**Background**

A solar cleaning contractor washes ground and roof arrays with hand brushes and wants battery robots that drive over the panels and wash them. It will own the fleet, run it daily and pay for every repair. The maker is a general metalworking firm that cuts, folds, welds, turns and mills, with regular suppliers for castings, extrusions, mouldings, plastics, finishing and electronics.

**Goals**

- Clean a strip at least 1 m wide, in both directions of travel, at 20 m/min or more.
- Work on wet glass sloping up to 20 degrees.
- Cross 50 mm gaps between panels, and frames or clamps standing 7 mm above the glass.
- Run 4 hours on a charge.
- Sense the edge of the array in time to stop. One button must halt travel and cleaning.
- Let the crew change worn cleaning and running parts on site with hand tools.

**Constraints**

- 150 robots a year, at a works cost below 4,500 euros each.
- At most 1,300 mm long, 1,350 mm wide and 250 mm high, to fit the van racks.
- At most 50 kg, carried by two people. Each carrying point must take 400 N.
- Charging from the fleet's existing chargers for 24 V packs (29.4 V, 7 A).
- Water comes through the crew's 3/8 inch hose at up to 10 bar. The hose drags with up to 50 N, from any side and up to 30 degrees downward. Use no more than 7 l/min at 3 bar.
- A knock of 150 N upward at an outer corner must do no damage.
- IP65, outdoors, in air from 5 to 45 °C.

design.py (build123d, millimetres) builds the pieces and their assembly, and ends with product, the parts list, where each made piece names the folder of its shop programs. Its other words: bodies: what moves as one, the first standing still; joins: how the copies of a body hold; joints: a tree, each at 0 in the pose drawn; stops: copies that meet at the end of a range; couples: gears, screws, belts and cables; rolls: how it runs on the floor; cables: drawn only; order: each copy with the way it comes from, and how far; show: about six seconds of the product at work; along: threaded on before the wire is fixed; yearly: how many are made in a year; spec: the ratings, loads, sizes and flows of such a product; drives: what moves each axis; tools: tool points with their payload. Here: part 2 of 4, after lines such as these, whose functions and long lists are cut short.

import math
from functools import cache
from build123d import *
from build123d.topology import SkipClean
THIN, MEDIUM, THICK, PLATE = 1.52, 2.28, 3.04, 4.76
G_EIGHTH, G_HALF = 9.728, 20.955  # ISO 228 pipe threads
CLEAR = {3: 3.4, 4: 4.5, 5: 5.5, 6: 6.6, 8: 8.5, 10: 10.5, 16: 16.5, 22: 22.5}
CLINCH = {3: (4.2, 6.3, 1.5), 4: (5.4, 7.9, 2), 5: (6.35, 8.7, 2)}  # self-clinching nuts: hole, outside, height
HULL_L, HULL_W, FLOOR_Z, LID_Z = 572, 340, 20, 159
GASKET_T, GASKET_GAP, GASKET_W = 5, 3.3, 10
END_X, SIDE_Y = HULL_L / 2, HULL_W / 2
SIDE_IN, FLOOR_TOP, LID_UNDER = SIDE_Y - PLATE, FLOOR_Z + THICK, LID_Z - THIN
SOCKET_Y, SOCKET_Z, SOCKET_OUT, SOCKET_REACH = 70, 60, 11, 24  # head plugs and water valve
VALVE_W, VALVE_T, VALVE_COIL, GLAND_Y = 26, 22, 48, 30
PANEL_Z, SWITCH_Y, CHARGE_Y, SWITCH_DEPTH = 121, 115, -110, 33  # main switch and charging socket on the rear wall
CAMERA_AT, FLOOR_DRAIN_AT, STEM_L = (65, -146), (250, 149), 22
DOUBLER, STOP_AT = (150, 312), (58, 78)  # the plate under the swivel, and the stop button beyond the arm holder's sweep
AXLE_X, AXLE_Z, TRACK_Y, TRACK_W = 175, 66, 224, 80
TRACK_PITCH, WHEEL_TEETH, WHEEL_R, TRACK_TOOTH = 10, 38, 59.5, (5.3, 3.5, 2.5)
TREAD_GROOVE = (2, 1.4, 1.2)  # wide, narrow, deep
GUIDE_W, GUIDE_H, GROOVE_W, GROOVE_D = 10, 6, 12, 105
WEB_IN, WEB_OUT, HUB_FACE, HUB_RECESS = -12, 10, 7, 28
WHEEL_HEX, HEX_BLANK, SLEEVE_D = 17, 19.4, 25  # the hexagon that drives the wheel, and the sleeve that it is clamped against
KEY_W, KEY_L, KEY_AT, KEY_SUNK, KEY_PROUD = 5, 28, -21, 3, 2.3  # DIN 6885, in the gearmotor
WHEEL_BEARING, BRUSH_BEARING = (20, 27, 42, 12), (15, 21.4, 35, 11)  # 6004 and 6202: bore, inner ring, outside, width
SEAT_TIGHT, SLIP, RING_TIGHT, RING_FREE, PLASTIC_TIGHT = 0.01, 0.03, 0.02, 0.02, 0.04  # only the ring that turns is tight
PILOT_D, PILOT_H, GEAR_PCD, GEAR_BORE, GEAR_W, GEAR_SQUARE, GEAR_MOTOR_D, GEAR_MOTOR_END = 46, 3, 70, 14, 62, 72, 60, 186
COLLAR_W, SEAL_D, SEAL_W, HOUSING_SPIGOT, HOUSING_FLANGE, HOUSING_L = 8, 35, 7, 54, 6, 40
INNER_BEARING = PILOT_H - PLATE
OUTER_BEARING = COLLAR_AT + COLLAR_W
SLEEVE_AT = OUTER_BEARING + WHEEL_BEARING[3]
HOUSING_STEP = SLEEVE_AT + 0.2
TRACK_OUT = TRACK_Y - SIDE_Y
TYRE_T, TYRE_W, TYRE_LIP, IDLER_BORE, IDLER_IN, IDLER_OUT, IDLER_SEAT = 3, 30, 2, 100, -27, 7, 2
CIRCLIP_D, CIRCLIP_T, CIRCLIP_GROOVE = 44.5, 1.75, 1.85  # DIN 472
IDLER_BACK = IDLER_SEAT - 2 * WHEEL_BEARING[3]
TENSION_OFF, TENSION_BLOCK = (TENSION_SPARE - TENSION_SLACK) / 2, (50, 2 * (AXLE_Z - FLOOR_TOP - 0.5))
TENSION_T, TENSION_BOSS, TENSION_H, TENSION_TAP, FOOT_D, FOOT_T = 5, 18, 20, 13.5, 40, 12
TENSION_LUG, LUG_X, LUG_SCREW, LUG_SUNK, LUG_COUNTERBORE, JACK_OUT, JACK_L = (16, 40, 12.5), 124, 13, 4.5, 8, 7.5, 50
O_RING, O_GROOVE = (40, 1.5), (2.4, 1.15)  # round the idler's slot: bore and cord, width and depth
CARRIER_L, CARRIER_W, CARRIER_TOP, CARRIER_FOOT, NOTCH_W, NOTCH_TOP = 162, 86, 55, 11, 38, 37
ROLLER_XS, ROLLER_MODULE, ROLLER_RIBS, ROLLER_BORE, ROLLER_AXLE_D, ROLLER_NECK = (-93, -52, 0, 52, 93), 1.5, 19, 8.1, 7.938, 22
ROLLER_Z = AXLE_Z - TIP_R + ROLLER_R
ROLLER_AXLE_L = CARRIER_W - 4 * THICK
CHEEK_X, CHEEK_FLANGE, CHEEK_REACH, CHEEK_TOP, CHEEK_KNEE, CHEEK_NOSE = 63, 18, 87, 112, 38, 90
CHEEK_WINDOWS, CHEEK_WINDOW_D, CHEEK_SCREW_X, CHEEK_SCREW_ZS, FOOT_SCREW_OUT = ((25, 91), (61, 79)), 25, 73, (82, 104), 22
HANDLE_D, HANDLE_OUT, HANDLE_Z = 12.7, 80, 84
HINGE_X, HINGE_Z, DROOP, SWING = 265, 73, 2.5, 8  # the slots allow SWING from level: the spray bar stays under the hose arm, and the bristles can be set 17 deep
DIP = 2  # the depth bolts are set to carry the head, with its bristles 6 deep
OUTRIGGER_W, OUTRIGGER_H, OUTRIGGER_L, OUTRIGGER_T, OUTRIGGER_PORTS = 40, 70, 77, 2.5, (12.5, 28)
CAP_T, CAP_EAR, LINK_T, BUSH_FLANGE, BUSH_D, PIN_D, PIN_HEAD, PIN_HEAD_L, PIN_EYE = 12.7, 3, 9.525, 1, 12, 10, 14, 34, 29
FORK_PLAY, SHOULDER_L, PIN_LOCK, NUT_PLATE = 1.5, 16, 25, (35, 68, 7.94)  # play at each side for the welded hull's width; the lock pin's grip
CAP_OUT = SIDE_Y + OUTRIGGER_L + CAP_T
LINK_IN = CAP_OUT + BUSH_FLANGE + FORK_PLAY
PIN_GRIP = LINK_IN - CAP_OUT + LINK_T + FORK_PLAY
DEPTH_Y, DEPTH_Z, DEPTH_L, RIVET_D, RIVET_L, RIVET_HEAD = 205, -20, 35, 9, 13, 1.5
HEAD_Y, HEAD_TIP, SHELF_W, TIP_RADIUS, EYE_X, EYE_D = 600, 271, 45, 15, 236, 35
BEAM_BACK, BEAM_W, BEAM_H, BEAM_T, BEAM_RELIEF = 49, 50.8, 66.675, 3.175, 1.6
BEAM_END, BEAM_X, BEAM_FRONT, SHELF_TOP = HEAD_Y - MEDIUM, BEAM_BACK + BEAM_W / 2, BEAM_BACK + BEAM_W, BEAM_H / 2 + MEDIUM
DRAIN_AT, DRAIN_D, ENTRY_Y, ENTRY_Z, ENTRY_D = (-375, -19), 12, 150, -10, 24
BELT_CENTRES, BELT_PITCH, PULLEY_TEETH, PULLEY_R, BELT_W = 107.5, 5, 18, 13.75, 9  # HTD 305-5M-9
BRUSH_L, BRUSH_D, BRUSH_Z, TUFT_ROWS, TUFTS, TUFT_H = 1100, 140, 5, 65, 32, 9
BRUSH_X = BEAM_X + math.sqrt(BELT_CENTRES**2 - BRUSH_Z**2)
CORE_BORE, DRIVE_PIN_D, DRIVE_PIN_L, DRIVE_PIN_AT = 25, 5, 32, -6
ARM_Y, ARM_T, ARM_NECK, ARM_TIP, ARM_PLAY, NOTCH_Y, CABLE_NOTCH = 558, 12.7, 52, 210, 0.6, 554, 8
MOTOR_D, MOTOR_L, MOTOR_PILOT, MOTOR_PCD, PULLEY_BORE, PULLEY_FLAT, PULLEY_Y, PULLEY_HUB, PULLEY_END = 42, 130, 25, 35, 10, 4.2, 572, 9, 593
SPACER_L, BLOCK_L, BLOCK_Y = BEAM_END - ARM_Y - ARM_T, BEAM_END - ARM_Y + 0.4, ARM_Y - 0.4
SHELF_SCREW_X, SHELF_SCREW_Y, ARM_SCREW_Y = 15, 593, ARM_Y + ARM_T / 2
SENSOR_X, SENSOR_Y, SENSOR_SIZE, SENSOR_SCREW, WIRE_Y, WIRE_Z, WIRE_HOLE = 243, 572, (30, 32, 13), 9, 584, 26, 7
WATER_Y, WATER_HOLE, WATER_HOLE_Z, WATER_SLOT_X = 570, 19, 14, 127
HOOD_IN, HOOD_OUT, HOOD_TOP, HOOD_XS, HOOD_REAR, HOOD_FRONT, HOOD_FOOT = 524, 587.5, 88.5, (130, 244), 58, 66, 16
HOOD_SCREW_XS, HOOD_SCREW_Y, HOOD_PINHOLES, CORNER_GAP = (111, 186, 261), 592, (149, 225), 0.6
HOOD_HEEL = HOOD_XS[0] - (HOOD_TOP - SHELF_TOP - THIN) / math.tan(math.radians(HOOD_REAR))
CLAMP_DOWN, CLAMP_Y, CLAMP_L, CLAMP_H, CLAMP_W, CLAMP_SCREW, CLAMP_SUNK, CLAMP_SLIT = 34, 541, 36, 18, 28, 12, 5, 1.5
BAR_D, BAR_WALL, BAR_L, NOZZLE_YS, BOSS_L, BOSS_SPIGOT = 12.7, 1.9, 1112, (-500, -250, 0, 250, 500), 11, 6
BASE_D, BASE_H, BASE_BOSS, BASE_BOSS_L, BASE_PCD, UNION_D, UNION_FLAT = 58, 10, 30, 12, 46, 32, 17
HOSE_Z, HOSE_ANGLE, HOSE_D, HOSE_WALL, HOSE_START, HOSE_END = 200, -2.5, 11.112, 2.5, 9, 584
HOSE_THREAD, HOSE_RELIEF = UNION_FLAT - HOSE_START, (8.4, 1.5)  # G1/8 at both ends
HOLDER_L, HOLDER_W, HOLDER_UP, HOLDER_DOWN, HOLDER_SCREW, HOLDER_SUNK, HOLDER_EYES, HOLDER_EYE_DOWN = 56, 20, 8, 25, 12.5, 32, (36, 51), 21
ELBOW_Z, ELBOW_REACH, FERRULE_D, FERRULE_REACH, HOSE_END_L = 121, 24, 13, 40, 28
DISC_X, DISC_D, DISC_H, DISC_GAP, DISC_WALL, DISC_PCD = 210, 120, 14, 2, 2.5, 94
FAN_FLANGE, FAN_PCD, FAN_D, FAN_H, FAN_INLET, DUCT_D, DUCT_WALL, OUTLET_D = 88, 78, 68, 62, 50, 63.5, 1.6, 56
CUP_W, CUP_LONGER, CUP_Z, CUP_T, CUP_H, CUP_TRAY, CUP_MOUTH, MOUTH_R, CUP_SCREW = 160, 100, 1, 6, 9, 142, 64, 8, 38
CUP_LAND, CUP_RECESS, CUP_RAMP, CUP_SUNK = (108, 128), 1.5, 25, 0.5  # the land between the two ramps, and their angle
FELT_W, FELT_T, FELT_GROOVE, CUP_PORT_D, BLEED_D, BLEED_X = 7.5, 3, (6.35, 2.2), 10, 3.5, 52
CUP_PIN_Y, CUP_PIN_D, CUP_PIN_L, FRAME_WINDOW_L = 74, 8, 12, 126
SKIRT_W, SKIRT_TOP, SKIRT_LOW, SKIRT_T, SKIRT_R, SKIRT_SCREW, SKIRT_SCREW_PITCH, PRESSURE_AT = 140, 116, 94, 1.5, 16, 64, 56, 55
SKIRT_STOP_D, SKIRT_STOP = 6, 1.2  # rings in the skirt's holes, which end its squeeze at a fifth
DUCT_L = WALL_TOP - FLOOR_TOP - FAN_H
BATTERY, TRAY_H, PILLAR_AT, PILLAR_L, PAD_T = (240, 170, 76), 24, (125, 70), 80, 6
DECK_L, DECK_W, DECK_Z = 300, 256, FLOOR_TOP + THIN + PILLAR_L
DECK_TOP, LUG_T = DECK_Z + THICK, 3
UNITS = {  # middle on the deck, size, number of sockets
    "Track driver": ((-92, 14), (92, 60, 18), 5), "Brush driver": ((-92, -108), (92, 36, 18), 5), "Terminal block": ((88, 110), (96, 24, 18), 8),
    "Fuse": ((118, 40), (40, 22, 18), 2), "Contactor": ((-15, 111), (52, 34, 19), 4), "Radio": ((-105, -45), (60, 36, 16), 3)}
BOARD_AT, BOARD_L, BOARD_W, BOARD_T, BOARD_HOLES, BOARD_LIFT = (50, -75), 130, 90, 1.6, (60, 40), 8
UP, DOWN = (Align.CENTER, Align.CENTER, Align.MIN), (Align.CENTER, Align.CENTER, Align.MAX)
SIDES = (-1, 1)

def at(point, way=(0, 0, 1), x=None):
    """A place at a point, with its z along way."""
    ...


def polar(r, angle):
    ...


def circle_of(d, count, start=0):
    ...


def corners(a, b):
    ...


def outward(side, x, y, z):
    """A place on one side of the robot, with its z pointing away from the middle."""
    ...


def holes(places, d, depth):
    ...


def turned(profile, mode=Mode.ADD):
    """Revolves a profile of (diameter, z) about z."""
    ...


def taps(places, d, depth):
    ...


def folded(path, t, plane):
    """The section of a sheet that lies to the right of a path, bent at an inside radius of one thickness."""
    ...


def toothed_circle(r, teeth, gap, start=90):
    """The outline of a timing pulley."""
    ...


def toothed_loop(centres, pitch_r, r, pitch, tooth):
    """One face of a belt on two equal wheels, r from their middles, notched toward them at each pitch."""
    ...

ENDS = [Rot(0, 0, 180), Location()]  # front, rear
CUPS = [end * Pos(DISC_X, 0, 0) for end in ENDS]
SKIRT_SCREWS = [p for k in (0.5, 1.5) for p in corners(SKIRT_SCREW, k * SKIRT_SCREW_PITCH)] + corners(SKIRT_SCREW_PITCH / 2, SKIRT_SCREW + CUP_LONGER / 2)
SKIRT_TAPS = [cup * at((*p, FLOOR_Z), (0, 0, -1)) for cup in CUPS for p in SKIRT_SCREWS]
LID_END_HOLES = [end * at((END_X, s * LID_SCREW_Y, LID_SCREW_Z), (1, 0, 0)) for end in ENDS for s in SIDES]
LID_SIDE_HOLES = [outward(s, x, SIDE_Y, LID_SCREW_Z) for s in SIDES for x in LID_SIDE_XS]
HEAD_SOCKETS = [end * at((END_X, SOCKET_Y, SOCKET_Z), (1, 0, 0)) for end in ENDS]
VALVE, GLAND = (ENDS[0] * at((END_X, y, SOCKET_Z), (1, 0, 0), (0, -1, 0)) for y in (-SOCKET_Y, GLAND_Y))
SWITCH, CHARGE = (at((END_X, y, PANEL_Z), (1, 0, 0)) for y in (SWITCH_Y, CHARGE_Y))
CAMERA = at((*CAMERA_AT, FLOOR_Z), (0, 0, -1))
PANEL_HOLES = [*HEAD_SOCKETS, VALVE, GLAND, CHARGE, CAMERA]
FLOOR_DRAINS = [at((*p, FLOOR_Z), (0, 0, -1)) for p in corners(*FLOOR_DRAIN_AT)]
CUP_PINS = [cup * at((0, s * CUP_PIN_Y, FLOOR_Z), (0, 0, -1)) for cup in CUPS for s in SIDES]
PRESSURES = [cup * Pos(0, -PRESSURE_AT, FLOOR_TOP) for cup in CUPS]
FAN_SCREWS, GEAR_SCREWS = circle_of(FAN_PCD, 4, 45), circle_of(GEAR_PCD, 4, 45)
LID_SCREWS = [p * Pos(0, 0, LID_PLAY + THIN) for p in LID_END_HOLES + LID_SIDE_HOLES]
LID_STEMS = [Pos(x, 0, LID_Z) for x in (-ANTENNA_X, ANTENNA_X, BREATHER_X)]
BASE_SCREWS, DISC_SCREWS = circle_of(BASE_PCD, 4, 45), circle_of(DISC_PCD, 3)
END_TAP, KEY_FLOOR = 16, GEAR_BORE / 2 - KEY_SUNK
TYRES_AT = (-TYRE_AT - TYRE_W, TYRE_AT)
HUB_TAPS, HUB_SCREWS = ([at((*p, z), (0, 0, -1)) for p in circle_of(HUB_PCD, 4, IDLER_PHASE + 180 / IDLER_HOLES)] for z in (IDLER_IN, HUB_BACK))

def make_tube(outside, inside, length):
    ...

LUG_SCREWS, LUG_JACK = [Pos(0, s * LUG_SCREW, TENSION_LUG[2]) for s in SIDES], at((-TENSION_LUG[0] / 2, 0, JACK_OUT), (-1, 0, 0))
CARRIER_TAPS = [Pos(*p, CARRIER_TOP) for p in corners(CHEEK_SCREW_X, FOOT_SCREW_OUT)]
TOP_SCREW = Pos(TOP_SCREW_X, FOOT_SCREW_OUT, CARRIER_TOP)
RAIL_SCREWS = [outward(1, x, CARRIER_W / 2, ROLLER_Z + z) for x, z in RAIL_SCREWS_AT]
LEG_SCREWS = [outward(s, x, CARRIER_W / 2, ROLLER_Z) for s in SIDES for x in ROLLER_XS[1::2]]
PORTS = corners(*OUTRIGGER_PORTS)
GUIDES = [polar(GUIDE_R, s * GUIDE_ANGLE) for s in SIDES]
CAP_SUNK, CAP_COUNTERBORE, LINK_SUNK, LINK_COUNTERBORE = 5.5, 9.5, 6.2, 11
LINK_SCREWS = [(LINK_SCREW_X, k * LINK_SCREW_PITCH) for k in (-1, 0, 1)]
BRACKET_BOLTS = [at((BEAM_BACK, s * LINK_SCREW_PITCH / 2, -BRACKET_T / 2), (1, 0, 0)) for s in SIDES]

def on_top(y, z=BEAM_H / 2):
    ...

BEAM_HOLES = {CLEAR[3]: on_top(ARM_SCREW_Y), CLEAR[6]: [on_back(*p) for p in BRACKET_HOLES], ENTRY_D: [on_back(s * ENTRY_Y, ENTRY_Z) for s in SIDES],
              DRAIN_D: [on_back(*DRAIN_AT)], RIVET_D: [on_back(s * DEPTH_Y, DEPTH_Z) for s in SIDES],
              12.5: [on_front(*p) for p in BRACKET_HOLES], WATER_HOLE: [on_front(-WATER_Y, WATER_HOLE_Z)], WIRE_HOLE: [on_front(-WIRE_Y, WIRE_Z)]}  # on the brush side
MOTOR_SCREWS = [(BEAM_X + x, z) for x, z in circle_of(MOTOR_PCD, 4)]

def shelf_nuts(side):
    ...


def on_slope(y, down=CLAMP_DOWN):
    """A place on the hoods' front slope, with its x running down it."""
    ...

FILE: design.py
def hood_screws(side):
    return [p * Pos(0, 0, THIN) for p in shelf_nuts(side)]


def clamp_nuts(side):
    return [on_slope(side * CLAMP_Y, CLAMP_DOWN + s * CLAMP_SCREW) for s in SIDES]


BAR = (on_slope(0) * Pos(0, 0, CLAMP_H)).position
ELBOW_DOWN = (HOOD_TOP - BAR.Z) / math.sin(math.radians(HOOD_FRONT))


def make_hood(side):
    bend, foot = 2 * THIN, SHELF_TOP + THIN
    toe = on_slope(0, (HOOD_TOP - SHELF_TOP - 1) / math.sin(math.radians(HOOD_FRONT))).position
    flat = (HOOD_XS[0] + bend * math.tan(math.radians(HOOD_REAR / 2)), HOOD_XS[1] - bend * math.tan(math.radians(HOOD_FRONT / 2)))
    rear = lambda z: (HOOD_XS[0] - (HOOD_TOP - z) / math.tan(math.radians(HOOD_REAR)), z)
    front = lambda z: (HOOD_XS[1] + (HOOD_TOP - z) / math.tan(math.radians(HOOD_FRONT)), z)
    high, low, way = HOOD_TOP - bend - 0.5, SHELF_TOP + bend + 0.5, (0, side, 0)
    across = lambda y: Plane.XZ.offset(-side * y)
    with BuildPart() as hood:
        arch = [(HOOD_HEEL - HOOD_FOOT, foot), (HOOD_HEEL, foot), (HOOD_XS[0], HOOD_TOP), (HOOD_XS[1], HOOD_TOP), (toe.X, toe.Z)]
        extrude(folded(arch, THIN, across(HOOD_IN)), HOOD_OUT - bend - HOOD_IN, dir=way)
        for slope in ([rear(low), rear(high)], [front(high), (toe.X, toe.Z)]):  # the slopes run on to close the corners
            extrude(folded(slope, THIN, across(HOOD_IN)), HOOD_OUT - THIN - CORNER_GAP - HOOD_IN, dir=way)
        eave = [(side * (HOOD_OUT - bend - 1), HOOD_TOP), (side * HOOD_OUT, HOOD_TOP), (side * HOOD_OUT, high - 1)][::side]
        extrude(folded(eave, THIN, Plane.YZ.offset(flat[0])), flat[1] - flat[0], dir=(1, 0, 0))
        with BuildSketch(across(HOOD_OUT - THIN)) as wall:
            Polygon(rear(low), front(low), front(high), rear(high), align=None)
        extrude(wall.sketch, THIN, dir=way)
        flange = [(side * HOOD_OUT, low + 0.5), (side * HOOD_OUT, foot), (side * (HEAD_Y - 0.5), foot)][::side]
        extrude(folded(flange, THIN, Plane.YZ.offset(rear(low + 0.5)[0])), front(low + 0.5)[0] - rear(low + 0.5)[0], dir=(1, 0, 0))
        holes(hood_screws(side) + on_top(side * ARM_SCREW_Y, foot)[1:], CLEAR[3], THIN)
        holes([(x, side * (HOOD_IN + 6), HOOD_TOP) for x in HOOD_PINHOLES], 3.2, THIN)
        holes(clamp_nuts(side), CLINCH[4][0], THIN)
        if side < 0:
            holes([on_slope(-WATER_Y, ELBOW_DOWN)], 18, THIN)  # for the water elbow
    return hood.part


def make_drive_hood():
    return make_hood(1)


def make_idle_hood():
    return make_hood(-1)


# ---- Water

CLAMP_HOLES, CLAMP_COUNTERBORE = [at((s * CLAMP_SCREW, CLAMP_H, CLAMP_W / 2), (0, 1, 0)) for s in SIDES], 8


def make_bar_clamp():
    """Its z runs along the bar; the lower screw draws the slit shut."""
    with BuildPart() as clamp:
        with BuildSketch():
            RectangleRounded(CLAMP_L, 2 * CLAMP_H, 3)
            Circle(BAR_D / 2, mode=Mode.SUBTRACT)
            Rectangle(CLAMP_L, CLAMP_SLIT, align=(Align.MIN, Align.CENTER), mode=Mode.SUBTRACT)
        extrude(amount=CLAMP_W)
        holes(CLAMP_HOLES, CLEAR[4], 2 * CLAMP_H)
        holes(CLAMP_HOLES, CLAMP_COUNTERBORE, CLAMP_SUNK)
    return clamp.part


BAR_PORTS = [at((0, y, -BAR_D / 2), (0, 0, -1)) for y in NOZZLE_YS]
BAR_ENDS, BAR_TAP = [outward(s, 0, BAR_L / 2, 0) for s in SIDES], 9


def make_spray_bar():
    with BuildPart() as bar:
        with BuildSketch(Plane.XZ):
            Circle(BAR_D / 2)
            Circle(BAR_D / 2 - BAR_WALL, mode=Mode.SUBTRACT)
        extrude(amount=BAR_L / 2, both=True)
        holes(BAR_PORTS, BOSS_SPIGOT, BAR_D / 2)
        holes(BAR_ENDS, G_EIGHTH, BAR_TAP)
    return bar.part


NOZZLE_BOSS, BOSS_TAP, BOSS_BORE = [(0, -2), (BOSS_SPIGOT - 0.1, -2, 0.3), (BOSS_SPIGOT - 0.1, 0), (12.5, 0, 0.3), (12.5, BOSS_L, 0.3), (0, BOSS_L)], 6.5, 3.5


def make_nozzle_boss():
    with BuildPart() as boss:
        turned(NOZZLE_BOSS)
        taps([(0, 0, BOSS_L)], G_EIGHTH, BOSS_TAP)
        holes([(0, 0, BOSS_L)], BOSS_BORE, BOSS_L + 2)
    return boss.part


SWIVEL_BASE = [(0, -BASE_BOSS_L), (BASE_BOSS, -BASE_BOSS_L, 0.8), (BASE_BOSS, 0), (BASE_D, 0, 0.3), (BASE_D, BASE_H, 1), (0, BASE_H)]
BASE_TAPS, BASE_DEPTH = [at((*p, 0), (0, 0, -1)) for p in BASE_SCREWS], 6.6


def make_swivel_base():
    with BuildPart() as base:
        turned(SWIVEL_BASE)
        holes([(0, 0, BASE_H)], G_HALF, BASE_H + BASE_BOSS_L)
        taps(BASE_TAPS, 4, BASE_DEPTH)
    return base.part


HOLDER_BORE = 11.2
HOLDER_SET = at((HOLDER_W / 2, 0, HOLDER_L - 14), (1, 0, 0))
HOLDER_HOLES = [at((HOLDER_W / 2, -HOLDER_EYE_DOWN, z), (1, 0, 0)) for z in HOLDER_EYES]


def make_arm_holder():
    """Its z runs along the hose arm, and its y points up."""
    with BuildPart() as holder:
        with BuildSketch():
            with Locations((0, (HOLDER_UP - HOLDER_DOWN) / 2)):
                RectangleRounded(HOLDER_W, HOLDER_UP + HOLDER_DOWN, 2)
        extrude(amount=HOLDER_L)
        holes([(0, 0, HOLDER_L)], HOLDER_BORE, HOLDER_L)
        holes([(0, -HOLDER_SCREW, HOLDER_L)], CLEAR[5], HOLDER_L)
        holes([(0, -HOLDER_SCREW, HOLDER_L)], CAP_COUNTERBORE, HOLDER_SUNK)
        holes([HOLDER_SET], 4, HOLDER_W / 2)
        holes(HOLDER_HOLES, 3, HOLDER_W)
    return holder.part


HOSE_L, HOSE_BORE = HOSE_END - HOSE_START, HOSE_D - 2 * HOSE_WALL


def make_hose_arm():
    neck, width = HOSE_RELIEF
    end = [(HOSE_BORE, 0), (G_EIGHTH, 0, 0.6), (G_EIGHTH, HOSE_THREAD - width), (neck, HOSE_THREAD - width), (neck, HOSE_THREAD), (HOSE_D, HOSE_THREAD)]
    with BuildPart() as arm:
        turned(end + [(d, HOSE_L - z, *size) for d, z, *size in end[::-1]])
    return arm.part


# ---- Suction

def make_disc():
    """A rain cap over a fan's outlet; the air leaves under its rim."""
    with BuildPart() as disc:
        with Locations((0, 0, DISC_GAP)):
            Cylinder(DISC_D / 2, DISC_H - DISC_GAP, align=UP)
        fillet(disc.edges().sort_by(Axis.Z)[-1], 3)
        holes([(0, 0, DISC_H - DISC_WALL)], DISC_D - 2 * DISC_WALL, DISC_H)
        with Locations(*DISC_SCREWS):
            Cylinder(4.5, DISC_H - 1, align=UP)
        holes([at((*p, 0), (0, 0, -1)) for p in DISC_SCREWS], 2.2, DISC_H - DISC_WALL)
    return disc.part


def make_duct():
    return make_tube(DUCT_D, DUCT_D - 2 * DUCT_WALL, DUCT_L)


def make_duct_gasket():
    return make_tube(DUCT_D + 10, OUTLET_D, GASKET_T)


def make_fan_guard():
    with BuildPart() as guard:
        Cylinder(FAN_FLANGE / 2, THIN, align=UP)
        holes([(*p, THIN) for p in FAN_SCREWS], CLEAR[4], THIN)
        holes([(*p, THIN) for k in range(4) for p in circle_of(14 * k, 6 * k or 1)], 5, THIN)
    return guard.part


def cup_outline(width, z=0):
    """One of the outlines of skirt, frames and cup, which share the middles of their corners; the mouth has corners of its own."""
    with BuildSketch(Plane.XY.offset(z)) as outline:
        RectangleRounded(width, width + CUP_LONGER, MOUTH_R if width == CUP_MOUTH else SKIRT_R + (width - SKIRT_TOP) / 2)
    return outline.sketch


SKIRT_H = FLOOR_Z - CUP_Z - CUP_T
CUP_SCREWS = corners(CUP_SCREW, CUP_LONGER / 2) + [p for s in SIDES for p in ((s * CUP_SCREW, 0), (0, s * (CUP_SCREW + CUP_LONGER / 2)))]
SKIRT_STEP = (SKIRT_H - SKIRT_T) / 2


@cache
def skirt_hollow():
    with BuildPart() as hollow:
        for width, z in ((SKIRT_LOW, SKIRT_T), (SKIRT_TOP, SKIRT_STEP + SKIRT_T)):
            extrude(cup_outline(width - 2 * SKIRT_T, z), SKIRT_H - z)
    return hollow.part


def make_skirt():
    """The flat step at half height is a diaphragm: the cup sinks on to the glass, and rises 7 over a frame or a clamp."""
    with BuildPart() as skirt:
        for width, z in ((SKIRT_LOW, 0), (SKIRT_TOP, SKIRT_STEP), (SKIRT_W, SKIRT_H - SKIRT_T)):
            extrude(cup_outline(width, z), SKIRT_H - z)
        add(skirt_hollow(), mode=Mode.SUBTRACT)
        extrude(cup_outline(CUP_MOUTH), SKIRT_T, mode=Mode.SUBTRACT)
        holes([(*p, SKIRT_H) for p in SKIRT_SCREWS] + [(*p, SKIRT_T) for p in CUP_SCREWS], SKIRT_STOP_D, SKIRT_T)
    return skirt.part


def make_skirt_frame():
    with BuildPart() as frame:
        extrude(cup_outline(SKIRT_W), MEDIUM)
        extrude(cup_outline(SKIRT_TOP + 4), MEDIUM, mode=Mode.SUBTRACT)
        holes([(*p, MEDIUM) for p in SKIRT_SCREWS], CLEAR[3], MEDIUM)
    return frame.part


def make_cup_frame():
    """It slides on two pins under the hull, which take the cup's drag off the skirt."""
    with BuildPart() as frame:
        extrude(cup_outline(SKIRT_LOW - 6), THICK)
        with BuildSketch():
            RectangleRounded(CUP_MOUTH, FRAME_WINDOW_L, MOUTH_R)
        extrude(amount=THICK, mode=Mode.SUBTRACT)
        holes([(0, s * CUP_PIN_Y, THICK) for s in SIDES], CUP_PIN_D + 1, THICK)
        holes([(*p, THICK) for p in CUP_SCREWS], 3, THICK)
    return frame.part


SKI_H, FELT_MIDDLE = (CUP_W - CUP_LAND[1]) / 2 * math.tan(math.radians(CUP_RAMP)), sum(CUP_LAND) / 2
CUP_PORTS, BLEEDS = [(0, k * CUP_PIN_Y / 2) for k in range(-2, 3)], corners(BLEED_X, CUP_LONGER / 2)
FLAT_HEAD = 6.72  # ISO 10642 M3
COUNTERSINK = FLAT_HEAD + 2 * CUP_SUNK


@cache
def make_felt(width=FELT_W, height=FELT_T):
    with BuildPart() as ring:
        extrude(cup_outline(FELT_MIDDLE + width), height)
        extrude(cup_outline(FELT_MIDDLE - width), height, mode=Mode.SUBTRACT)
    return ring.part


def make_cup():
    """It slides on a felt ring. The upturned rim and the recess's ramp ride over frames and clamps, and the bleed holes let cooling air through the fan."""
    with BuildPart() as cup:
        extrude(cup_outline(CUP_W, SKI_H), CUP_H - SKI_H)
        extrude(cup_outline(CUP_W, SKI_H), -SKI_H, taper=90 - CUP_RAMP)
        extrude(cup_outline(CUP_TRAY, CUP_T), CUP_H, mode=Mode.SUBTRACT)
        extrude(cup_outline(CUP_LAND[0]), CUP_RECESS, taper=90 - CUP_RAMP, mode=Mode.SUBTRACT)
        add(make_felt(*FELT_GROOVE), mode=Mode.SUBTRACT)
        for places, d in ((CUP_PORTS, CUP_PORT_D), (BLEEDS, BLEED_D), (CUP_SCREWS, CLEAR[3])):
            holes([(*p, CUP_T) for p in places], d, CUP_T)
        with Locations(*[(*p, CUP_RECESS) for p in CUP_SCREWS]):
            Cone(COUNTERSINK / 2, 0, COUNTERSINK / 2, align=UP, mode=Mode.SUBTRACT)
    return cup.part


# ---- Battery and electrics

def make_battery_tray():
    y = BATTERY[1] / 2 + THIN + 2
    with BuildPart() as tray:
        extrude(folded([(y, TRAY_H), (y, 0), (-y, 0), (-y, TRAY_H)], THIN, Plane.YZ), PILLAR_AT[0] + 9, both=True)
        holes([(*p, THIN) for p in corners(*PILLAR_AT)], CLEAR[5], THIN)
    return tray.part


def make_battery_pad():
    with BuildPart() as pad:
        with BuildSketch():
            RectangleRounded(BATTERY[0] - 40, 16, 3)
        extrude(amount=PAD_T)
    return pad.part


def unit_lugs(name):
    """The two screw holes of a unit on the deck."""
    return [(s * (UNITS[name][1][0] / 2 + 5), 0) for s in SIDES]


UNIT_TAPS = [Pos(*middle, THICK) * Pos(*p) for name, (middle, _, _) in UNITS.items() for p in unit_lugs(name)]
BOARD_TAPS = [Pos(*BOARD_AT, THICK) * Pos(*p) for p in corners(*BOARD_HOLES)]


def make_deck():
    with BuildPart() as deck:
        with BuildSketch():
            RectangleRounded(DECK_L, DECK_W, 8)
        extrude(amount=THICK)
        holes([(*p, THICK) for p in corners(*PILLAR_AT)], CLEAR[5], THICK)
        holes(UNIT_TAPS + BOARD_TAPS, 3, THICK)
    return deck.part


def make_control_board():
    with BuildPart() as board:
        Box(BOARD_L, BOARD_W, BOARD_T, align=UP)
        holes([(*p, BOARD_T) for p in corners(*BOARD_HOLES)], 3.2, BOARD_T)
    return board.part


# ---- Bought: standard parts

def hexagon(flats, z, height, mode=Mode.ADD):
    with BuildSketch(Plane.XY.offset(z)) as six:
        RegularPolygon(flats / 2, 6, major_radius=False)
    extrude(six.sketch, height, mode=mode)


def shank(d, length):
    turned([(0, -length), (d, -length, 0.12 * d), (d, 0), (0, 0)])


@cache
def make_button_screw(d, length):  # ISO 7380
    head, height, key = {3: (5.7, 1.65, 2), 4: (7.6, 2.2, 2.5), 5: (9.5, 2.75, 3), 8: (14, 4.4, 5)}[d]
    with BuildPart() as screw:
        with BuildSketch(Plane.XZ):
            with BuildLine():
                Polyline((0.22 * head, height), (0, height), (0, 0), (head / 2, 0), (head / 2, 0.15 * height))
                RadiusArc((head / 2, 0.15 * height), (0.22 * head, height), -0.6 * head)
            make_face()
        revolve(axis=Axis.Z)
        shank(d, length)
        hexagon(key, height, -0.6 * height, Mode.SUBTRACT)
    return screw.part


@cache
def make_cap_screw(d, length):  # ISO 4762
    head, key = {4: (7, 3), 5: (8.5, 4), 6: (10, 5)}[d]
    with BuildPart() as screw:
        turned([(0, 0), (head, 0), (head, d, 0.09 * d), (0, d)])
        shank(d, length)
        hexagon(key, d, -0.55 * d, Mode.SUBTRACT)
    return screw.part


def make_hex_bolt(d, length):  # ISO 4017
    flats, height = {5: (8, 3.5), 6: (10, 4)}[d]
    with BuildPart() as bolt:
        hexagon(flats, 0, height)
        shank(d, length)
    return bolt.part


def make_flat_screw(length):  # ISO 10642 M3
    with BuildPart() as screw:
        turned([(0, -length), (3, -length, 0.3), (3, (3 - FLAT_HEAD) / 2), (FLAT_HEAD, 0), (0, 0)])
        hexagon(2, 0, -1.2, Mode.SUBTRACT)
    return screw.part


def make_set_screw(length):  # ISO 4026 M4
    with BuildPart() as screw:
        shank(4, length)
        hexagon(2, 0, -2, Mode.SUBTRACT)
    return screw.part


def make_tapping_screw():
    with BuildPart() as screw:
        turned([(0, -9.5), (2.9, -7.5), (2.9, 0), (5.6, 0), (5.6, 2.2, 0.7), (0, 2.2)])
    return screw.part


def make_shoulder_screw(shoulder, d, length, head, height, key):  # ISO 7379
    top = SHOULDER_L + height
    with BuildPart() as screw:
        turned([(0, -length), (d, -length, 0.6), (d, 0), (shoulder - 0.04, 0), (shoulder - 0.04, SHOULDER_L), (head, SHOULDER_L), (head, top, 0.5), (0, top)])
        hexagon(key, top, -0.6 * height, Mode.SUBTRACT)
    return screw.part


RING_R = 18


def make_lock_pin():
    """Two balls stand out behind the cap; a pull on the ring lets them sink in."""
    shank_d, lock, top = PIN_D - 0.05, PIN_GRIP - PIN_LOCK, PIN_GRIP + PIN_HEAD_L
    with BuildPart() as pin:
        turned([(0, lock - 8), (shank_d, lock - 8, 1), (shank_d, PIN_GRIP), (PIN_HEAD, PIN_GRIP, 0.3), (PIN_HEAD, top, 1), (0, top)])
        with Locations(*[(0, s * 3.7, lock - 1.6) for s in SIDES]):
            Sphere(2)
        holes([at((PIN_HEAD / 2, 0, PIN_GRIP + PIN_EYE), (1, 0, 0))], 4.5, PIN_HEAD)
    return pin.part


def make_nut(d, flats, height):
    with BuildPart() as nut:
        hexagon(flats, 0, height)
        holes([(0, 0, height)], d, height)
    return nut.part


def make_clinch_nut(d):
    hole, outside, height = CLINCH[d]
    with BuildPart() as nut:
        turned([(d, -0.9), (hole, -0.9), (hole, 0), (outside, 0), (outside, height), (d, height)])
    return nut.part


BLIND_SHANK, BLIND_THREAD = 1.4, 7.1


def make_blind_nut(d):
    (hole, outside, height), floor = CLINCH[d], BLIND_THREAD - BLIND_SHANK
    shank_d = hole + SLIP  # as clinched: its knurl bites into the sheet
    with BuildPart() as nut:
        turned([(d, -BLIND_SHANK), (shank_d, -BLIND_SHANK), (shank_d, 0), (outside, 0), (outside, height), (d + 1.1, height), (d + 1.1, 9.8), (0, 9.8), (0, floor), (d, floor)])
    return nut.part


def make_pillar(d, flats, length, depth, stud=0):
    with BuildPart() as pillar:
        hexagon(flats, 0, length)
        holes([(0, 0, length)], d, depth)
        if stud:
            shank(d, stud)
        else:
            holes([(0, 0, depth)], d, depth)
    return pillar.part


def make_inner_ring(size):
    return make_tube(size[1], size[0], size[3])


def make_outer_ring(size):
    with BuildPart() as ring:
        turned([(size[1] + 0.6, 0), (size[2], 0, 0.3), (size[2], size[3], 0.3), (size[1] + 0.6, size[3])])
    return ring.part


def make_lip_seal():
    with BuildPart() as seal:
        turned([(SEAL_D, 0), (SEAL_D, SEAL_W - 0.2, 0.5), (SLEEVE_D + 3, SEAL_W - 0.2), (SLEEVE_D, 3), (SLEEVE_D + 3, 1.5), (SLEEVE_D + 4, 5), (SEAL_D - 3, 5), (SEAL_D - 3, 0)])
    return seal.part


def make_circlip():
    with BuildPart() as clip:
        with BuildSketch():
            Circle(CIRCLIP_D / 2)
            with Locations((0.8, 0)):
                Circle(CIRCLIP_D / 2 - 3.3, mode=Mode.SUBTRACT)
            Rectangle(CIRCLIP_D, 11, align=(Align.MIN, Align.CENTER), mode=Mode.SUBTRACT)
        extrude(amount=CIRCLIP_T)
    return clip.part


def make_key(length):
    with BuildPart() as key:
        with BuildSketch():
            SlotOverall(length, KEY_W)
        extrude(amount=KEY_W)
    return key.part


def make_drive_pin():
    with BuildPart() as pin:
        turned([(0, 0), (DRIVE_PIN_D, 0, 0.5), (DRIVE_PIN_D, DRIVE_PIN_L, 0.5), (0, DRIVE_PIN_L)])
    return pin.part


def make_flanged_bush(bore, outside, length, flange, flange_t):
    with BuildPart() as bush:
        turned([(bore, -length), (outside, -length, 0.3), (outside, 0), (flange, 0), (flange, flange_t), (bore, flange_t)])
    return bush.part


def make_snap_bush(hole):
    """Its barb springs open behind the beam's wall."""
    behind = -BEAM_T - 0.1
    with BuildPart() as bush:
        turned([(hole - 2, behind - 1.5), (hole - 1, behind - 1.5), (hole + 0.6, behind), (hole - 0.1, behind), (hole - 0.1, 0), (hole + 3, 0), (hole + 3, 1), (hole - 2, 1)])
    return bush.part


def make_ring(middle, cord):
    with BuildPart() as ring:
        Torus(middle / 2, cord / 2)
    return ring.part


# ---- Bought: drives

def make_track_belt():
    pitch_r = WHEEL_TEETH * TRACK_PITCH / 2 / math.pi
    with BuildPart() as belt:
        with BuildSketch():
            Polygon(*toothed_loop(2 * AXLE_X, pitch_r, AXLE_Z, TRACK_PITCH / 2, TREAD_GROOVE), align=None)
            Polygon(*toothed_loop(2 * AXLE_X, pitch_r, WHEEL_R, TRACK_PITCH, TRACK_TOOTH), align=None, mode=Mode.SUBTRACT)
        extrude(amount=TRACK_W / 2, both=True)
        with BuildSketch():
            SlotCenterToCenter(2 * AXLE_X, 2 * WHEEL_R + 2)
            SlotCenterToCenter(2 * AXLE_X, 2 * (WHEEL_R - GUIDE_H), mode=Mode.SUBTRACT)
        extrude(amount=GUIDE_W / 2, both=True)
    return belt.part


def make_track_motor():
    with BuildPart() as case:
        with BuildSketch():
            RectangleRounded(GEAR_SQUARE, GEAR_SQUARE, 8)
        extrude(amount=-GEAR_W)
        turned([(36, 0), (PILOT_D, 0), (PILOT_D, PILOT_H, 0.4), (36, PILOT_H)])
        for d, length in ((GEAR_MOTOR_D, GEAR_MOTOR_END - 40), (GEAR_MOTOR_D - 6, GEAR_MOTOR_END - 6), (30, GEAR_MOTOR_END)):  # motor, brake and encoder, socket
            with Locations(at((20, 0, -GEAR_W / 2), (1, 0, 0))):
                Cylinder(d / 2, length - 20, align=UP)
        turned([(0, 0), (25.1, 0), (25.1, -20), (33, -20), (33, -40), (25.1, -40), (25.1, -GEAR_W), (0, -GEAR_W)], Mode.SUBTRACT)
        holes([(*p, 0) for p in GEAR_SCREWS], 5, 12)
    return case.part


def make_track_motor_output():
    with BuildPart() as output:
        turned([(GEAR_BORE, 0), (25, 0), (25, -20.1), (32, -20.1), (32, -39.9), (25, -39.9), (25, -GEAR_W), (GEAR_BORE, -GEAR_W)])
        Box(GEAR_BORE / 2 + KEY_PROUD, KEY_W, GEAR_W, align=(Align.MIN, Align.CENTER, Align.MAX), mode=Mode.SUBTRACT)
    return output.part


def make_brush_motor():
    with BuildPart() as case:
        turned([(0, -MOTOR_L), (18, -MOTOR_L), (18, 6 - MOTOR_L), (MOTOR_D - 1, 6 - MOTOR_L, 1), (MOTOR_D - 1, -45), (MOTOR_D, -45), (MOTOR_D, 0), (MOTOR_PILOT, 0), (MOTOR_PILOT, 2, 0.3),
                (PULLEY_BORE + 0.1, 2), (PULLEY_BORE + 0.1, -12), (17, -12), (17, -20), (0, -20)])
        holes([(x - BEAM_X, y, 0) for x, y in MOTOR_SCREWS], 4, 10)
    return case.part


def make_brush_motor_shaft():
    with BuildPart() as shaft:
        turned([(0, -19.9), (16, -19.9), (16, -12.1), (PULLEY_BORE - SLIP, -12.1), (PULLEY_BORE - SLIP, PULLEY_END - ARM_Y, 0.5), (0, PULLEY_END - ARM_Y)])
        with Locations((PULLEY_FLAT, 0, PULLEY_Y - ARM_Y)):
            Box(PULLEY_BORE, PULLEY_BORE, 40, align=(Align.MIN, Align.CENTER, Align.MIN), mode=Mode.SUBTRACT)
    return shaft.part


BELT_SLOPE, PULLEY_HUB_D = math.degrees(math.asin(BRUSH_Z / BELT_CENTRES)), 22


def make_pulley(flanged):
    with BuildPart() as pulley:
        Cylinder(PULLEY_HUB_D / 2, PULLEY_HUB, align=UP)
        with BuildSketch(Plane.XY.offset(PULLEY_HUB)):  # round teeth
            Polygon(*toothed_circle(PULLEY_R, PULLEY_TEETH, (3.4, 2, 2.2), 90 + flanged * 180 / PULLEY_TEETH), align=None)
        extrude(amount=BELT_W + 3)
        if flanged:
            with Locations(*[(0, 0, PULLEY_HUB + z) for z in (0, BELT_W + 2)]):
                Cylinder(PULLEY_R + 2.5, 1, align=UP)
        holes([(0, 0, PULLEY_END - PULLEY_Y)], PULLEY_BORE, PULLEY_END - PULLEY_Y)
        holes([at((PULLEY_HUB_D / 2, 0, PULLEY_HUB / 2), (1, 0, 0))], 4, PULLEY_HUB_D / 2)
    return pulley.part


def make_brush_belt():
    with BuildPart() as belt:
        with BuildSketch():
            SlotCenterToCenter(BELT_CENTRES, 2 * PULLEY_R + 3.4)
            Polygon(*toothed_loop(BELT_CENTRES, PULLEY_TEETH * BELT_PITCH / 2 / math.pi, PULLEY_R, BELT_PITCH, (3, 1.7, 2)), align=None, mode=Mode.SUBTRACT)
        extrude(amount=BELT_W / 2, both=True)
    return belt.part


def make_brush():
    """Nylon tufts on a tube, in staggered rows; below their tips the bristles stand as one mass."""
    r, pitch = BRUSH_D / 2, BRUSH_L / TUFT_ROWS
    mass = r - TUFT_H - 1
    with BuildPart() as core:
        Cylinder(mass, BRUSH_L)
        Cylinder(CORE_BORE / 2, BRUSH_L, mode=Mode.SUBTRACT)
        with Locations(*[(0, 0, s * BRUSH_L / 2) for s in SIDES]):  # notches for the drive pins
            Box(DRIVE_PIN_L + 2, DRIVE_PIN_D + 0.1, 4 * -DRIVE_PIN_AT, mode=Mode.SUBTRACT)
    with BuildPart() as row:
        with BuildSketch(Plane.XY.offset(-0.4 * pitch)):
            Polygon(*[polar(radius, 360 * (k + off) / TUFTS) for k in range(TUFTS) for radius, off in ((r, -0.3), (r, 0.3), (r - TUFT_H, 0.5))], align=None)
            Circle(mass - 2, mode=Mode.SUBTRACT)
        extrude(amount=0.8 * pitch)
    with SkipClean():
        return core.part.fuse(*[Pos(0, 0, (k + 0.5) * pitch - BRUSH_L / 2) * Rot(0, 0, 180 * k / TUFTS) * row.part for k in range(TUFT_ROWS)])

def make_fan():
    spigot = DUCT_D - 2 * DUCT_WALL - 0.4
    with BuildPart() as case:
        turned([(FAN_INLET, 0), (FAN_FLANGE, 0), (FAN_FLANGE, 8), (FAN_D, 8), (FAN_D, FAN_H), (spigot, FAN_H), (spigot, FAN_H + 12, 0.8), (spigot - 4, FAN_H + 12),
                (spigot - 4, FAN_H - 4), (FAN_D - 4, FAN_H - 8), (FAN_D - 4, 4), (FAN_INLET, 4)])
        turned([(6.1, 26), (36, 26), (36, FAN_H + 4, 3), (0, FAN_H + 4), (0, 40), (11, 40), (11, 34), (6.1, 34)])
        with Locations((0, 0, 38)), PolarLocations(25, 3):
            Box(16, 2, 20)
        with Locations((-FAN_D / 2 - 4, 0, 45)):  # socket
            Box(12, 24, 14)
        holes([(*p, 8) for p in FAN_SCREWS], 4, 8)
    return case.part


def make_fan_rotor():
    with BuildPart() as rotor:
        turned([(0, 8), (10, 8), (24, 22), (58, 22), (58, 24), (6, 24), (6, 34.1), (10, 34.1), (10, 39.9), (0, 39.9)])
        with Locations((0, 0, 15)), PolarLocations(17, 9):
            Box(24, 1.2, 16, rotation=(0, 0, 30))
    return rotor.part


# ---- Bought: water fittings and electrics

def make_union_stem():
    with BuildPart() as stem:
        turned([(10, -9), (G_HALF, -9, 1), (G_HALF, 0), (16, 0), (16, 14), (20, 14), (20, 20), (10, 20)])
        hexagon(24, 0, 6)
        holes([(0, 0, 20)], 10, 29)
    return stem.part


UNION_PORT = HOSE_Z - LID_Z - BASE_H


def make_union_body():
    with BuildPart() as body:
        turned([(0, 7), (UNION_D, 7, 1), (UNION_D, 19.5), (UNION_D - 1.2, 20), (UNION_D, 20.5), (UNION_D, 44, 1), (0, 44)])
        with Locations((0, 0, 9)):
            Box(UNION_FLAT, HOLDER_W - 2, UNION_PORT, align=(Align.MIN, Align.CENTER, Align.MIN))
        hexagon(27, 44, 8)
        turned([(0, 52), (24, 52), (22, 54), (0, 54)])
        hexagon(10, 54, -4, Mode.SUBTRACT)
        turned([(0, 7), (16.04, 7), (16.04, 13.96), (20.04, 13.96), (20.04, 20.04), (14, 20.04), (14, 36), (0, 36)], Mode.SUBTRACT)
        port = at((UNION_FLAT, 0, UNION_PORT), (1, 0, 0))
        holes([port], G_EIGHTH, HOSE_THREAD + 0.6)
        holes([port], HOSE_BORE, UNION_FLAT)
        holes([at((UNION_FLAT, 0, UNION_PORT - HOLDER_SCREW), (1, 0, 0))], 5, 6.6)
    return body.part


def make_hose_nipple():
    with BuildPart() as nipple:
        hexagon(14, -HOSE_THREAD, HOSE_THREAD + 1)
        turned([(0, 1), (13, 1), (13, 4), (10.5, 5), (9.5, 14), (0, 14)])
        holes([(0, 0, 0.6)], G_EIGHTH, HOSE_THREAD + 0.6)
        holes([(0, 0, 14)], 7, 14)
    return nipple.part


def make_elbow(stem, stem_l, flats, rise, reach, mouth_d=12):
    """An elbow for tube, hose or cable: the stem points to -z, the mouth to +x."""
    with BuildPart() as elbow:
        shank(stem, stem_l)
        hexagon(flats, 0, 4)
        Cylinder(mouth_d / 2 + 0.3, rise + mouth_d / 2 + 1, align=UP)
        with Locations(mouth := at((reach, 0, rise), (1, 0, 0))):
            Cylinder(mouth_d / 2, reach, align=DOWN)
        holes([(0, 0, rise + 3)], 6, rise + 3 + stem_l)
        holes([mouth], 6, reach)
    return elbow.part


VALVE_INLET = at((0, 0, -STEM_L), (0, 0, -1))


def make_valve():
    """It stands outside the hull, and only its inlet passes the wall; the outlet points to +x, and the coil lies to -x."""
    with BuildPart() as valve:
        shank(16, STEM_L)
        Box(VALVE_W, VALVE_W, VALVE_T, align=UP)
        with Locations((0, 0, 1)):
            Box(VALVE_COIL, VALVE_W - 2, VALVE_T - 2, align=(Align.MAX, Align.CENTER, Align.MIN))
        with Locations(mouth := at((SOCKET_REACH, 0, SOCKET_OUT), (1, 0, 0))):
            Cylinder(6, SOCKET_REACH, align=DOWN)
        holes([VALVE_INLET], G_EIGHTH, 9)
        holes([VALVE_INLET], 6, STEM_L + SOCKET_OUT + 3)
        holes([mouth], 6, SOCKET_REACH)
    return valve.part


def make_hose_end():
    with BuildPart() as end:
        shank(G_EIGHTH, 7)
        hexagon(14, 0, 8)
        Cylinder(FERRULE_D / 2, HOSE_END_L, align=UP)
        holes([(0, 0, HOSE_END_L)], 6, HOSE_END_L + 7)
    return end.part


def make_nozzle():
    with BuildPart() as nozzle:
        shank(G_EIGHTH, 5)
        hexagon(11, 0, 4)
        turned([(0, 4), (10.5, 4), (10.5, 8, 1), (0, 8)])
        holes([(0, 0, 5)], 4, 10)
        holes([(0, 0, 8)], 1.2, 3)
        with Locations((0, 0, 8)):
            Box(1.4, 12, 3, mode=Mode.SUBTRACT)
    return nozzle.part


def make_stemmed(stem, length, head, key=0):
    """A unit that is screwed into or through a wall: its stem points to -z, and head is the profile that stands outside."""
    with BuildPart() as unit:
        shank(stem, length)
        turned([(0, 0), *head, (0, head[-1][1])])
        if key:
            hexagon(key, head[-1][1], -4, Mode.SUBTRACT)
    return unit.part


SWITCH_NECK = 6


def make_main_switch():
    """Its neck passes the wall from inside."""
    with BuildPart() as switch:
        turned([(0, -SWITCH_DEPTH), (40, -SWITCH_DEPTH, 2), (40, -THICK), (22, -THICK), (22, SWITCH_NECK, 0.5), (0, SWITCH_NECK)])
        with Locations((0, 0, SWITCH_NECK)):
            Box(6, 19, 10, align=UP)
    return switch.part


def make_drain_plug():
    """Its barb springs open behind the beam's wall."""
    behind = -BEAM_T - 0.1
    with BuildPart() as plug:
        turned([(8, 0), (8, behind - 3), (DRAIN_D - 1, behind - 3), (DRAIN_D + 0.8, behind), (DRAIN_D - 0.1, behind), (DRAIN_D - 0.1, 0)])
        turned([(0, 0), (21, 0), (21, 3), (17, 3), (17, 9, 1.5), (0, 9)])
    return plug.part


def make_head_plug():
    with BuildPart() as plug:
        turned([(12, 3), (18, 3), (18, 19, 1), (0, 19), (0, 10), (12, 10)])
        with Locations(at((SOCKET_REACH, 0, SOCKET_OUT), (1, 0, 0))):
            Cylinder(7.5, SOCKET_REACH - 7, align=DOWN)
    return plug.part


def make_edge_sensor():
    with BuildPart() as sensor:
        with BuildSketch():
            RectangleRounded(*SENSOR_SIZE[:2], 3)
        extrude(amount=-SENSOR_SIZE[2])
        holes([at((0, 0, -SENSOR_SIZE[2]), (0, 0, -1))], 16, 2)
        holes([(0, s * SENSOR_SCREW, 0) for s in SIDES], 3, 6)
    return sensor.part


BATTERY_POLES, POLE_Z = (-48, 48, 26), 50  # charging lead, minus, plus


def make_battery():
    with BuildPart() as pack:
        Box(*BATTERY, align=UP)
        fillet(pack.edges().filter_by(Axis.Z), 6)
        with Locations(*[at((BATTERY[0] / 2, y, POLE_Z), (1, 0, 0)) for y in BATTERY_POLES]):
            Cylinder(7, 6, align=UP)
    return pack.part


def unit_sockets(name):
    _, (length, _, height), count = UNITS[name]
    return [(length * ((k + 0.5) / count - 0.5), 0, height) for k in range(count)]


def make_unit(name):
    """A unit on the deck, with two lugs and a row of keyed sockets."""
    length, width, height = UNITS[name][1]
    with BuildPart() as unit:
        Box(length, width, height - 4, align=UP)
        fillet(unit.edges().filter_by(Axis.Z), 2)
        with BuildSketch():
            with Locations(*unit_lugs(name)):
                RectangleRounded(12, 12, 2)
        extrude(amount=LUG_T)
        with Locations(*unit_sockets(name)):
            Box(9, 12, 4, align=DOWN)
        holes([(*p, LUG_T) for p in unit_lugs(name)], CLEAR[3], LUG_T)
    return unit.part


# ---- Where each copy stands

FLIP = Rot(180, 0, 0)
WHEELS, IDLERS = ([outward(s, x, TRACK_Y, AXLE_Z) for s in SIDES] for x in (-AXLE_X, AXLE_X))
DRIVES, AXLES = ([p * Pos(0, 0, -TRACK_OUT) for p in places] for places in (WHEELS, IDLERS))
TENSIONERS = [p * Pos(0, 0, -PLATE) * FLIP for p in AXLES]
LUGS = [p * Pos(LUG_X - AXLE_X) for p in AXLES]
FLANKS = [Rot(0, 0, 180) * Pos(0, SIDE_Y), Pos(0, SIDE_Y)]
CARRIERS = [p * Pos(0, TRACK_OUT) for p in FLANKS]
MOUNTS = [end * outward(s, HINGE_X, SIDE_Y, HINGE_Z) for end in ENDS for s in SIDES]
CAPS = [p * Pos(0, 0, CAP_OUT - SIDE_Y) for p in MOUNTS]
HEADS = [end * Pos(HINGE_X, 0, HINGE_Z) * Rot(0, DROOP, 0) for end in ENDS]
LINKS = [h * outward(s, 0, LINK_IN, 0) for h in HEADS for s in SIDES]
ARMS = [h * outward(1, 0, ARM_Y, 0) for h in HEADS]
MOTORS = [p * Pos(BEAM_X) * Rot(0, 0, -BELT_SLOPE) for p in ARMS]
SPINDLES = [h * outward(s, BRUSH_X, BRUSH_L / 2, BRUSH_Z) * Rot(0, 0, -s * BELT_SLOPE) for h in HEADS for s in SIDES]
PULLEYS = [[p * Pos(0, 0, PULLEY_Y - y) for p in places] for places, y in ((MOTORS, ARM_Y), (SPINDLES[1::2], BRUSH_L / 2))]
BLOCKS = [h * outward(-1, BRUSH_X, BLOCK_Y, BRUSH_Z) for h in HEADS]
CLAMPS = [HEADS[0] * on_slope(s * CLAMP_Y) for s in SIDES]
SPRAY = HEADS[0] * Pos(BAR)
SWIVEL = Pos(0, 0, LID_Z + BASE_H) * Rot(0, 0, HOSE_ANGLE)
HOLDER = SWIVEL * at((UNION_FLAT, 0, UNION_PORT), (1, 0, 0))
BOARD = Pos(*BOARD_AT, DECK_TOP + BOARD_LIFT)
DEPTH_HEAD = (OUTRIGGER_W / 2 + (5 - DEPTH_Z) * math.sin(math.radians(DROOP + DIP))) / math.cos(math.radians(DROOP + DIP))


def on(places, *offsets):
    """Each offset, a place or a point, on each place."""
    return [p * (o if isinstance(o, Location) else Pos(*o)) for p in places for o in offsets]


def lifted(places, z):
    return on(places, (0, 0, z))


def inner_screws(side):
    """The inner pair on an end plate's shelf; the second holds the hood's foot too."""
    return [on_top(side * ARM_SCREW_Y, SHELF_TOP + k * THIN)[k] for k in (0, 1)]


PLACES = {
    "Hull pan": [Location()],
    "Side plate": [at((0, y, 0), (0, -1, 0)) for y in (-SIDE_IN, SIDE_Y)],
    "Outrigger": MOUNTS,
    "Nut plate": on(MOUNTS, Pos(0, 0, -PLATE) * FLIP),
    "Pin cap": lifted(CAPS[:2], -CAP_T),
    "Outrigger cap": lifted(CAPS[2:], -CAP_T),
    "Cap screw": on(CAPS, *[(*p, -CAP_SUNK) for p in PORTS]),
    "Bearing housing": DRIVES,
    "Shaft seal": lifted(DRIVES, HOUSING_STEP + 0.2),
    "Drive shaft": DRIVES,
    "Shaft bearing": on(DRIVES, (0, 0, INNER_BEARING), (0, 0, OUTER_BEARING)),
    "Seal sleeve": lifted(DRIVES, SLEEVE_AT),
    "Motor key": on(DRIVES, at((KEY_FLOOR, 0, KEY_AT), (1, 0, 0), (0, 0, 1))),
    "Track motor": lifted(DRIVES, -PLATE),
    "Housing screw": on(DRIVES, *[(*p, HOUSING_FLANGE) for p in GEAR_SCREWS]),
    "Drive wheel": WHEELS,
    "Wheel washer": lifted(WHEELS, HUB_FACE) + lifted(IDLERS, IDLER_SEAT),
    "Wheel screw": lifted(WHEELS, HUB_FACE + THICK),
    "Idler": IDLERS,
    "Idler hub": IDLERS,
    "Hub screw": on(IDLERS, *HUB_SCREWS),
    "Idler tyre": on(IDLERS, *[(0, 0, z) for z in TYRES_AT]),
    "Idler bearing": on(IDLERS, (0, 0, IDLER_BACK), (0, 0, IDLER_BACK + WHEEL_BEARING[3])),
    "Circlip": lifted(IDLERS, IDLER_BACK - CIRCLIP_T),
    "Idler axle": AXLES,
    "Tension block": TENSIONERS,
    "Slot seal": on(TENSIONERS, (TENSION_OFF, 0, O_GROOVE[1] - O_RING[1] / 2)),
    "Axle bolt": lifted(IDLERS, IDLER_SEAT + THICK),
    "Tension lug": LUGS,
    "Lug screw": lifted(on(LUGS, *LUG_SCREWS), -LUG_SUNK),
    "Jack screw": on(AXLES, at((-FOOT_D / 2 - JACK_L, 0, JACK_OUT), (-1, 0, 0))),
    "Jack nut": on(LUGS, LUG_JACK),
    "Carrier": CARRIERS,
    "Roller rail": on(CARRIERS, *[at((0, s * ROLLER_AXLE_L / 2 + (s > 0) * THICK, ROLLER_Z), (0, -1, 0)) for s in SIDES]),
    "Roller": on(CARRIERS, *[outward(1, x, 0, ROLLER_Z) * Rot(0, 0, 90) for x in ROLLER_XS]),
    "Roller screw": on(CARRIERS, *[outward(s, x, CARRIER_W / 2 - THICK, ROLLER_Z) for s in SIDES for x in ROLLER_XS[::2]]),
    "Carrier screw": on(CARRIERS, *LEG_SCREWS),
    "Rail screw": on(CARRIERS, *RAIL_SCREWS, TOP_SCREW),
    "Left cheek": FLANKS,
    "Right cheek": FLANKS,
    "Foot screw": lifted(on(CARRIERS, *CARRIER_TAPS), MEDIUM),
    "Cheek screw": on(FLANKS, *[outward(1, s * CHEEK_SCREW_X, MEDIUM, z) for s in SIDES for z in CHEEK_SCREW_ZS]),
    "Handle": on(FLANKS, at((0, HANDLE_OUT, HANDLE_Z), (1, 0, 0))),
    "Handle screw": on(FLANKS, *[at((s * CHEEK_X, HANDLE_OUT, HANDLE_Z), (s, 0, 0)) for s in SIDES]),
    "Track belt": [outward(s, 0, TRACK_Y, AXLE_Z) for s in SIDES],
    "Fan": lifted(CUPS, FLOOR_TOP),
    "Fan guard": on(CUPS, Pos(0, 0, FLOOR_Z) * FLIP),
    "Fan screw": on(CUPS, *[Pos(*p, FLOOR_Z - THIN) * FLIP for p in FAN_SCREWS]),
    "Duct": lifted(CUPS, FLOOR_TOP + FAN_H),
    "Pressure sensor": PRESSURES,
    "Sensor nut": on(PRESSURES, Pos(0, 0, -THICK) * FLIP),
    "Skirt": lifted(CUPS, CUP_Z + CUP_T),
    "Skirt stop": on(CUPS, *[Pos(*p, FLOOR_Z) * FLIP for p in SKIRT_SCREWS], *[(*p, CUP_Z + CUP_T) for p in CUP_SCREWS]),
    "Skirt frame": on(CUPS, Pos(0, 0, FLOOR_Z - SKIRT_STOP) * FLIP),
    "Skirt screw": lifted(SKIRT_TAPS, SKIRT_STOP + MEDIUM),
    "Cup frame": lifted(CUPS, CUP_Z + CUP_T + SKIRT_STOP),
    "Cup pin": CUP_PINS,
    "Cup": lifted(CUPS, CUP_Z),
    "Cup felt": lifted(CUPS, CUP_Z + FELT_GROOVE[1] - FELT_T),
    "Cup screw": on(CUPS, *[Pos(*p, CUP_Z + CUP_RECESS + CUP_SUNK) * FLIP for p in CUP_SCREWS]),
    "Floor drain": FLOOR_DRAINS,
    "Head socket": HEAD_SOCKETS,
    "Head plug": HEAD_SOCKETS,
    "Valve": [VALVE],
    "Valve gland": [GLAND],
    "Hose end": [VALVE * VALVE_INLET],
    "Main switch": [SWITCH],
    "Switch nut": [SWITCH],
    "Charge socket": [CHARGE],
    "Camera": [CAMERA],
    "Panel nut": on([p for p in PANEL_HOLES if p is not GLAND], Pos(0, 0, -THICK) * FLIP),
    "Gland nut": [GLAND * Pos(0, 0, -THICK) * FLIP],
    "Battery tray": [Pos(0, 0, FLOOR_TOP)],
    "Pillar": [Pos(*p, FLOOR_TOP + THIN) for p in corners(*PILLAR_AT)],
    "Pillar screw": [Pos(*p, FLOOR_Z) * FLIP for p in corners(*PILLAR_AT)],
    "Battery": [Pos(0, 0, FLOOR_TOP + THIN)],
    "Battery pad": [Pos(0, s * 47, DECK_Z) * FLIP for s in SIDES],
    "Deck": [Pos(0, 0, DECK_Z)],
    "Deck screw": [Pos(*p, DECK_TOP) for p in corners(*PILLAR_AT)],
    **{name: [Pos(*middle, DECK_TOP)] for name, (middle, _, _) in UNITS.items()},
    "Unit screw": [Pos(0, 0, DECK_Z + LUG_T) * p for p in UNIT_TAPS],
    "Board spacer": [Pos(0, 0, DECK_Z) * p for p in BOARD_TAPS],
    "Control board": [BOARD],
    "Board screw": on([BOARD], *[(*p, BOARD_T) for p in corners(*BOARD_HOLES)]),
    "Lid": [Location()],
    "Lid doubler": [Pos(0, 0, LID_UNDER - THICK)],
    "Stop button": [Pos(*STOP_AT, LID_Z)],
    "Stop nut": [Pos(*STOP_AT, LID_UNDER - THICK) * FLIP],
    "Lid gasket": [Pos(0, 0, LID_UNDER) * FLIP],
    "Duct gasket": on(CUPS, Pos(0, 0, LID_UNDER) * FLIP),
    "Blind nut": on(LID_END_HOLES, Pos(0, 0, -THICK) * FLIP) + on(LID_SIDE_HOLES, Pos(0, 0, -PLATE) * FLIP),
    "Lid screw": LID_SCREWS,
    "Disc": lifted(CUPS, LID_Z),
    "Disc screw": on(CUPS, *[Pos(*p, LID_UNDER) * FLIP for p in DISC_SCREWS]),
    "Antenna": LID_STEMS[:2],
    "Breather": LID_STEMS[2:],
    "Lid nut": on(LID_STEMS[:2], Pos(0, 0, -THIN) * FLIP) + on(LID_STEMS[2:], Pos(0, 0, -THIN - THICK) * FLIP),
    "Swivel base": [Pos(0, 0, LID_Z)],
    "Base screw": [Pos(*p, LID_UNDER - THICK) * FLIP for p in BASE_SCREWS],
    "Swivel elbow": [Pos(0, 0, LID_Z - BASE_BOSS_L) * FLIP],
    "Union": [SWIVEL],
    "Arm holder": [HOLDER],
    "Holder screw": on([HOLDER], (0, -HOLDER_SCREW, HOLDER_L - HOLDER_SUNK)),
    "Holder set screw": on([HOLDER * HOLDER_SET], (0, 0, HOSE_D / 2 + 4 - HOLDER_W / 2)),
    "Hose arm": lifted([HOLDER], HOSE_START - UNION_FLAT),
    "Hose nipple": lifted([HOLDER], HOSE_END - UNION_FLAT),
    "Beam": HEADS,
    "Head bracket": LINKS,
    "Bracket screw": lifted(on(LINKS, *BRACKET_BOLTS), BEAM_T),
    "Link": LINKS,
    "Link screw": on(LINKS, *[(*p, LINK_T - LINK_SUNK) for p in LINK_SCREWS]),
    "Hinge bush": on(LINKS, FLIP),
    "Hinge pin": CAPS[:2],
    "Hinge screw": CAPS[2:],
    "Pull ring": [p * Pos(0, 0, PIN_GRIP + PIN_EYE) * Rot(-s * 25, 0, 0) * Pos(0, 0, RING_R - 0.5) * Rot(90, 0, 0) for p, s in zip(CAPS, SIDES)],
    "Guide screw": on(CAPS, *GUIDES),
    "Depth bolt": on(HEADS, *[at((DEPTH_HEAD + 4, s * DEPTH_Y, DEPTH_Z), (-1, 0, 0)) for s in SIDES]),
    "Rivet nut": on(HEADS, *BEAM_HOLES[RIVET_D]),
    "Depth nut": lifted(on(HEADS, *BEAM_HOLES[RIVET_D]), RIVET_HEAD),
    "Wire bush": on(HEADS, *BEAM_HOLES[WIRE_HOLE]),
    "Tube bush": on(HEADS[:1], *BEAM_HOLES[WATER_HOLE]),
    "Entry bush": on(HEADS, *BEAM_HOLES[ENTRY_D]),
    "Drain plug": on(HEADS, *BEAM_HOLES[DRAIN_D]),
    "Drive arm": ARMS,
    "Brush motor": on(ARMS, (BEAM_X, 0)),
    "Brush motor shaft": MOTORS,
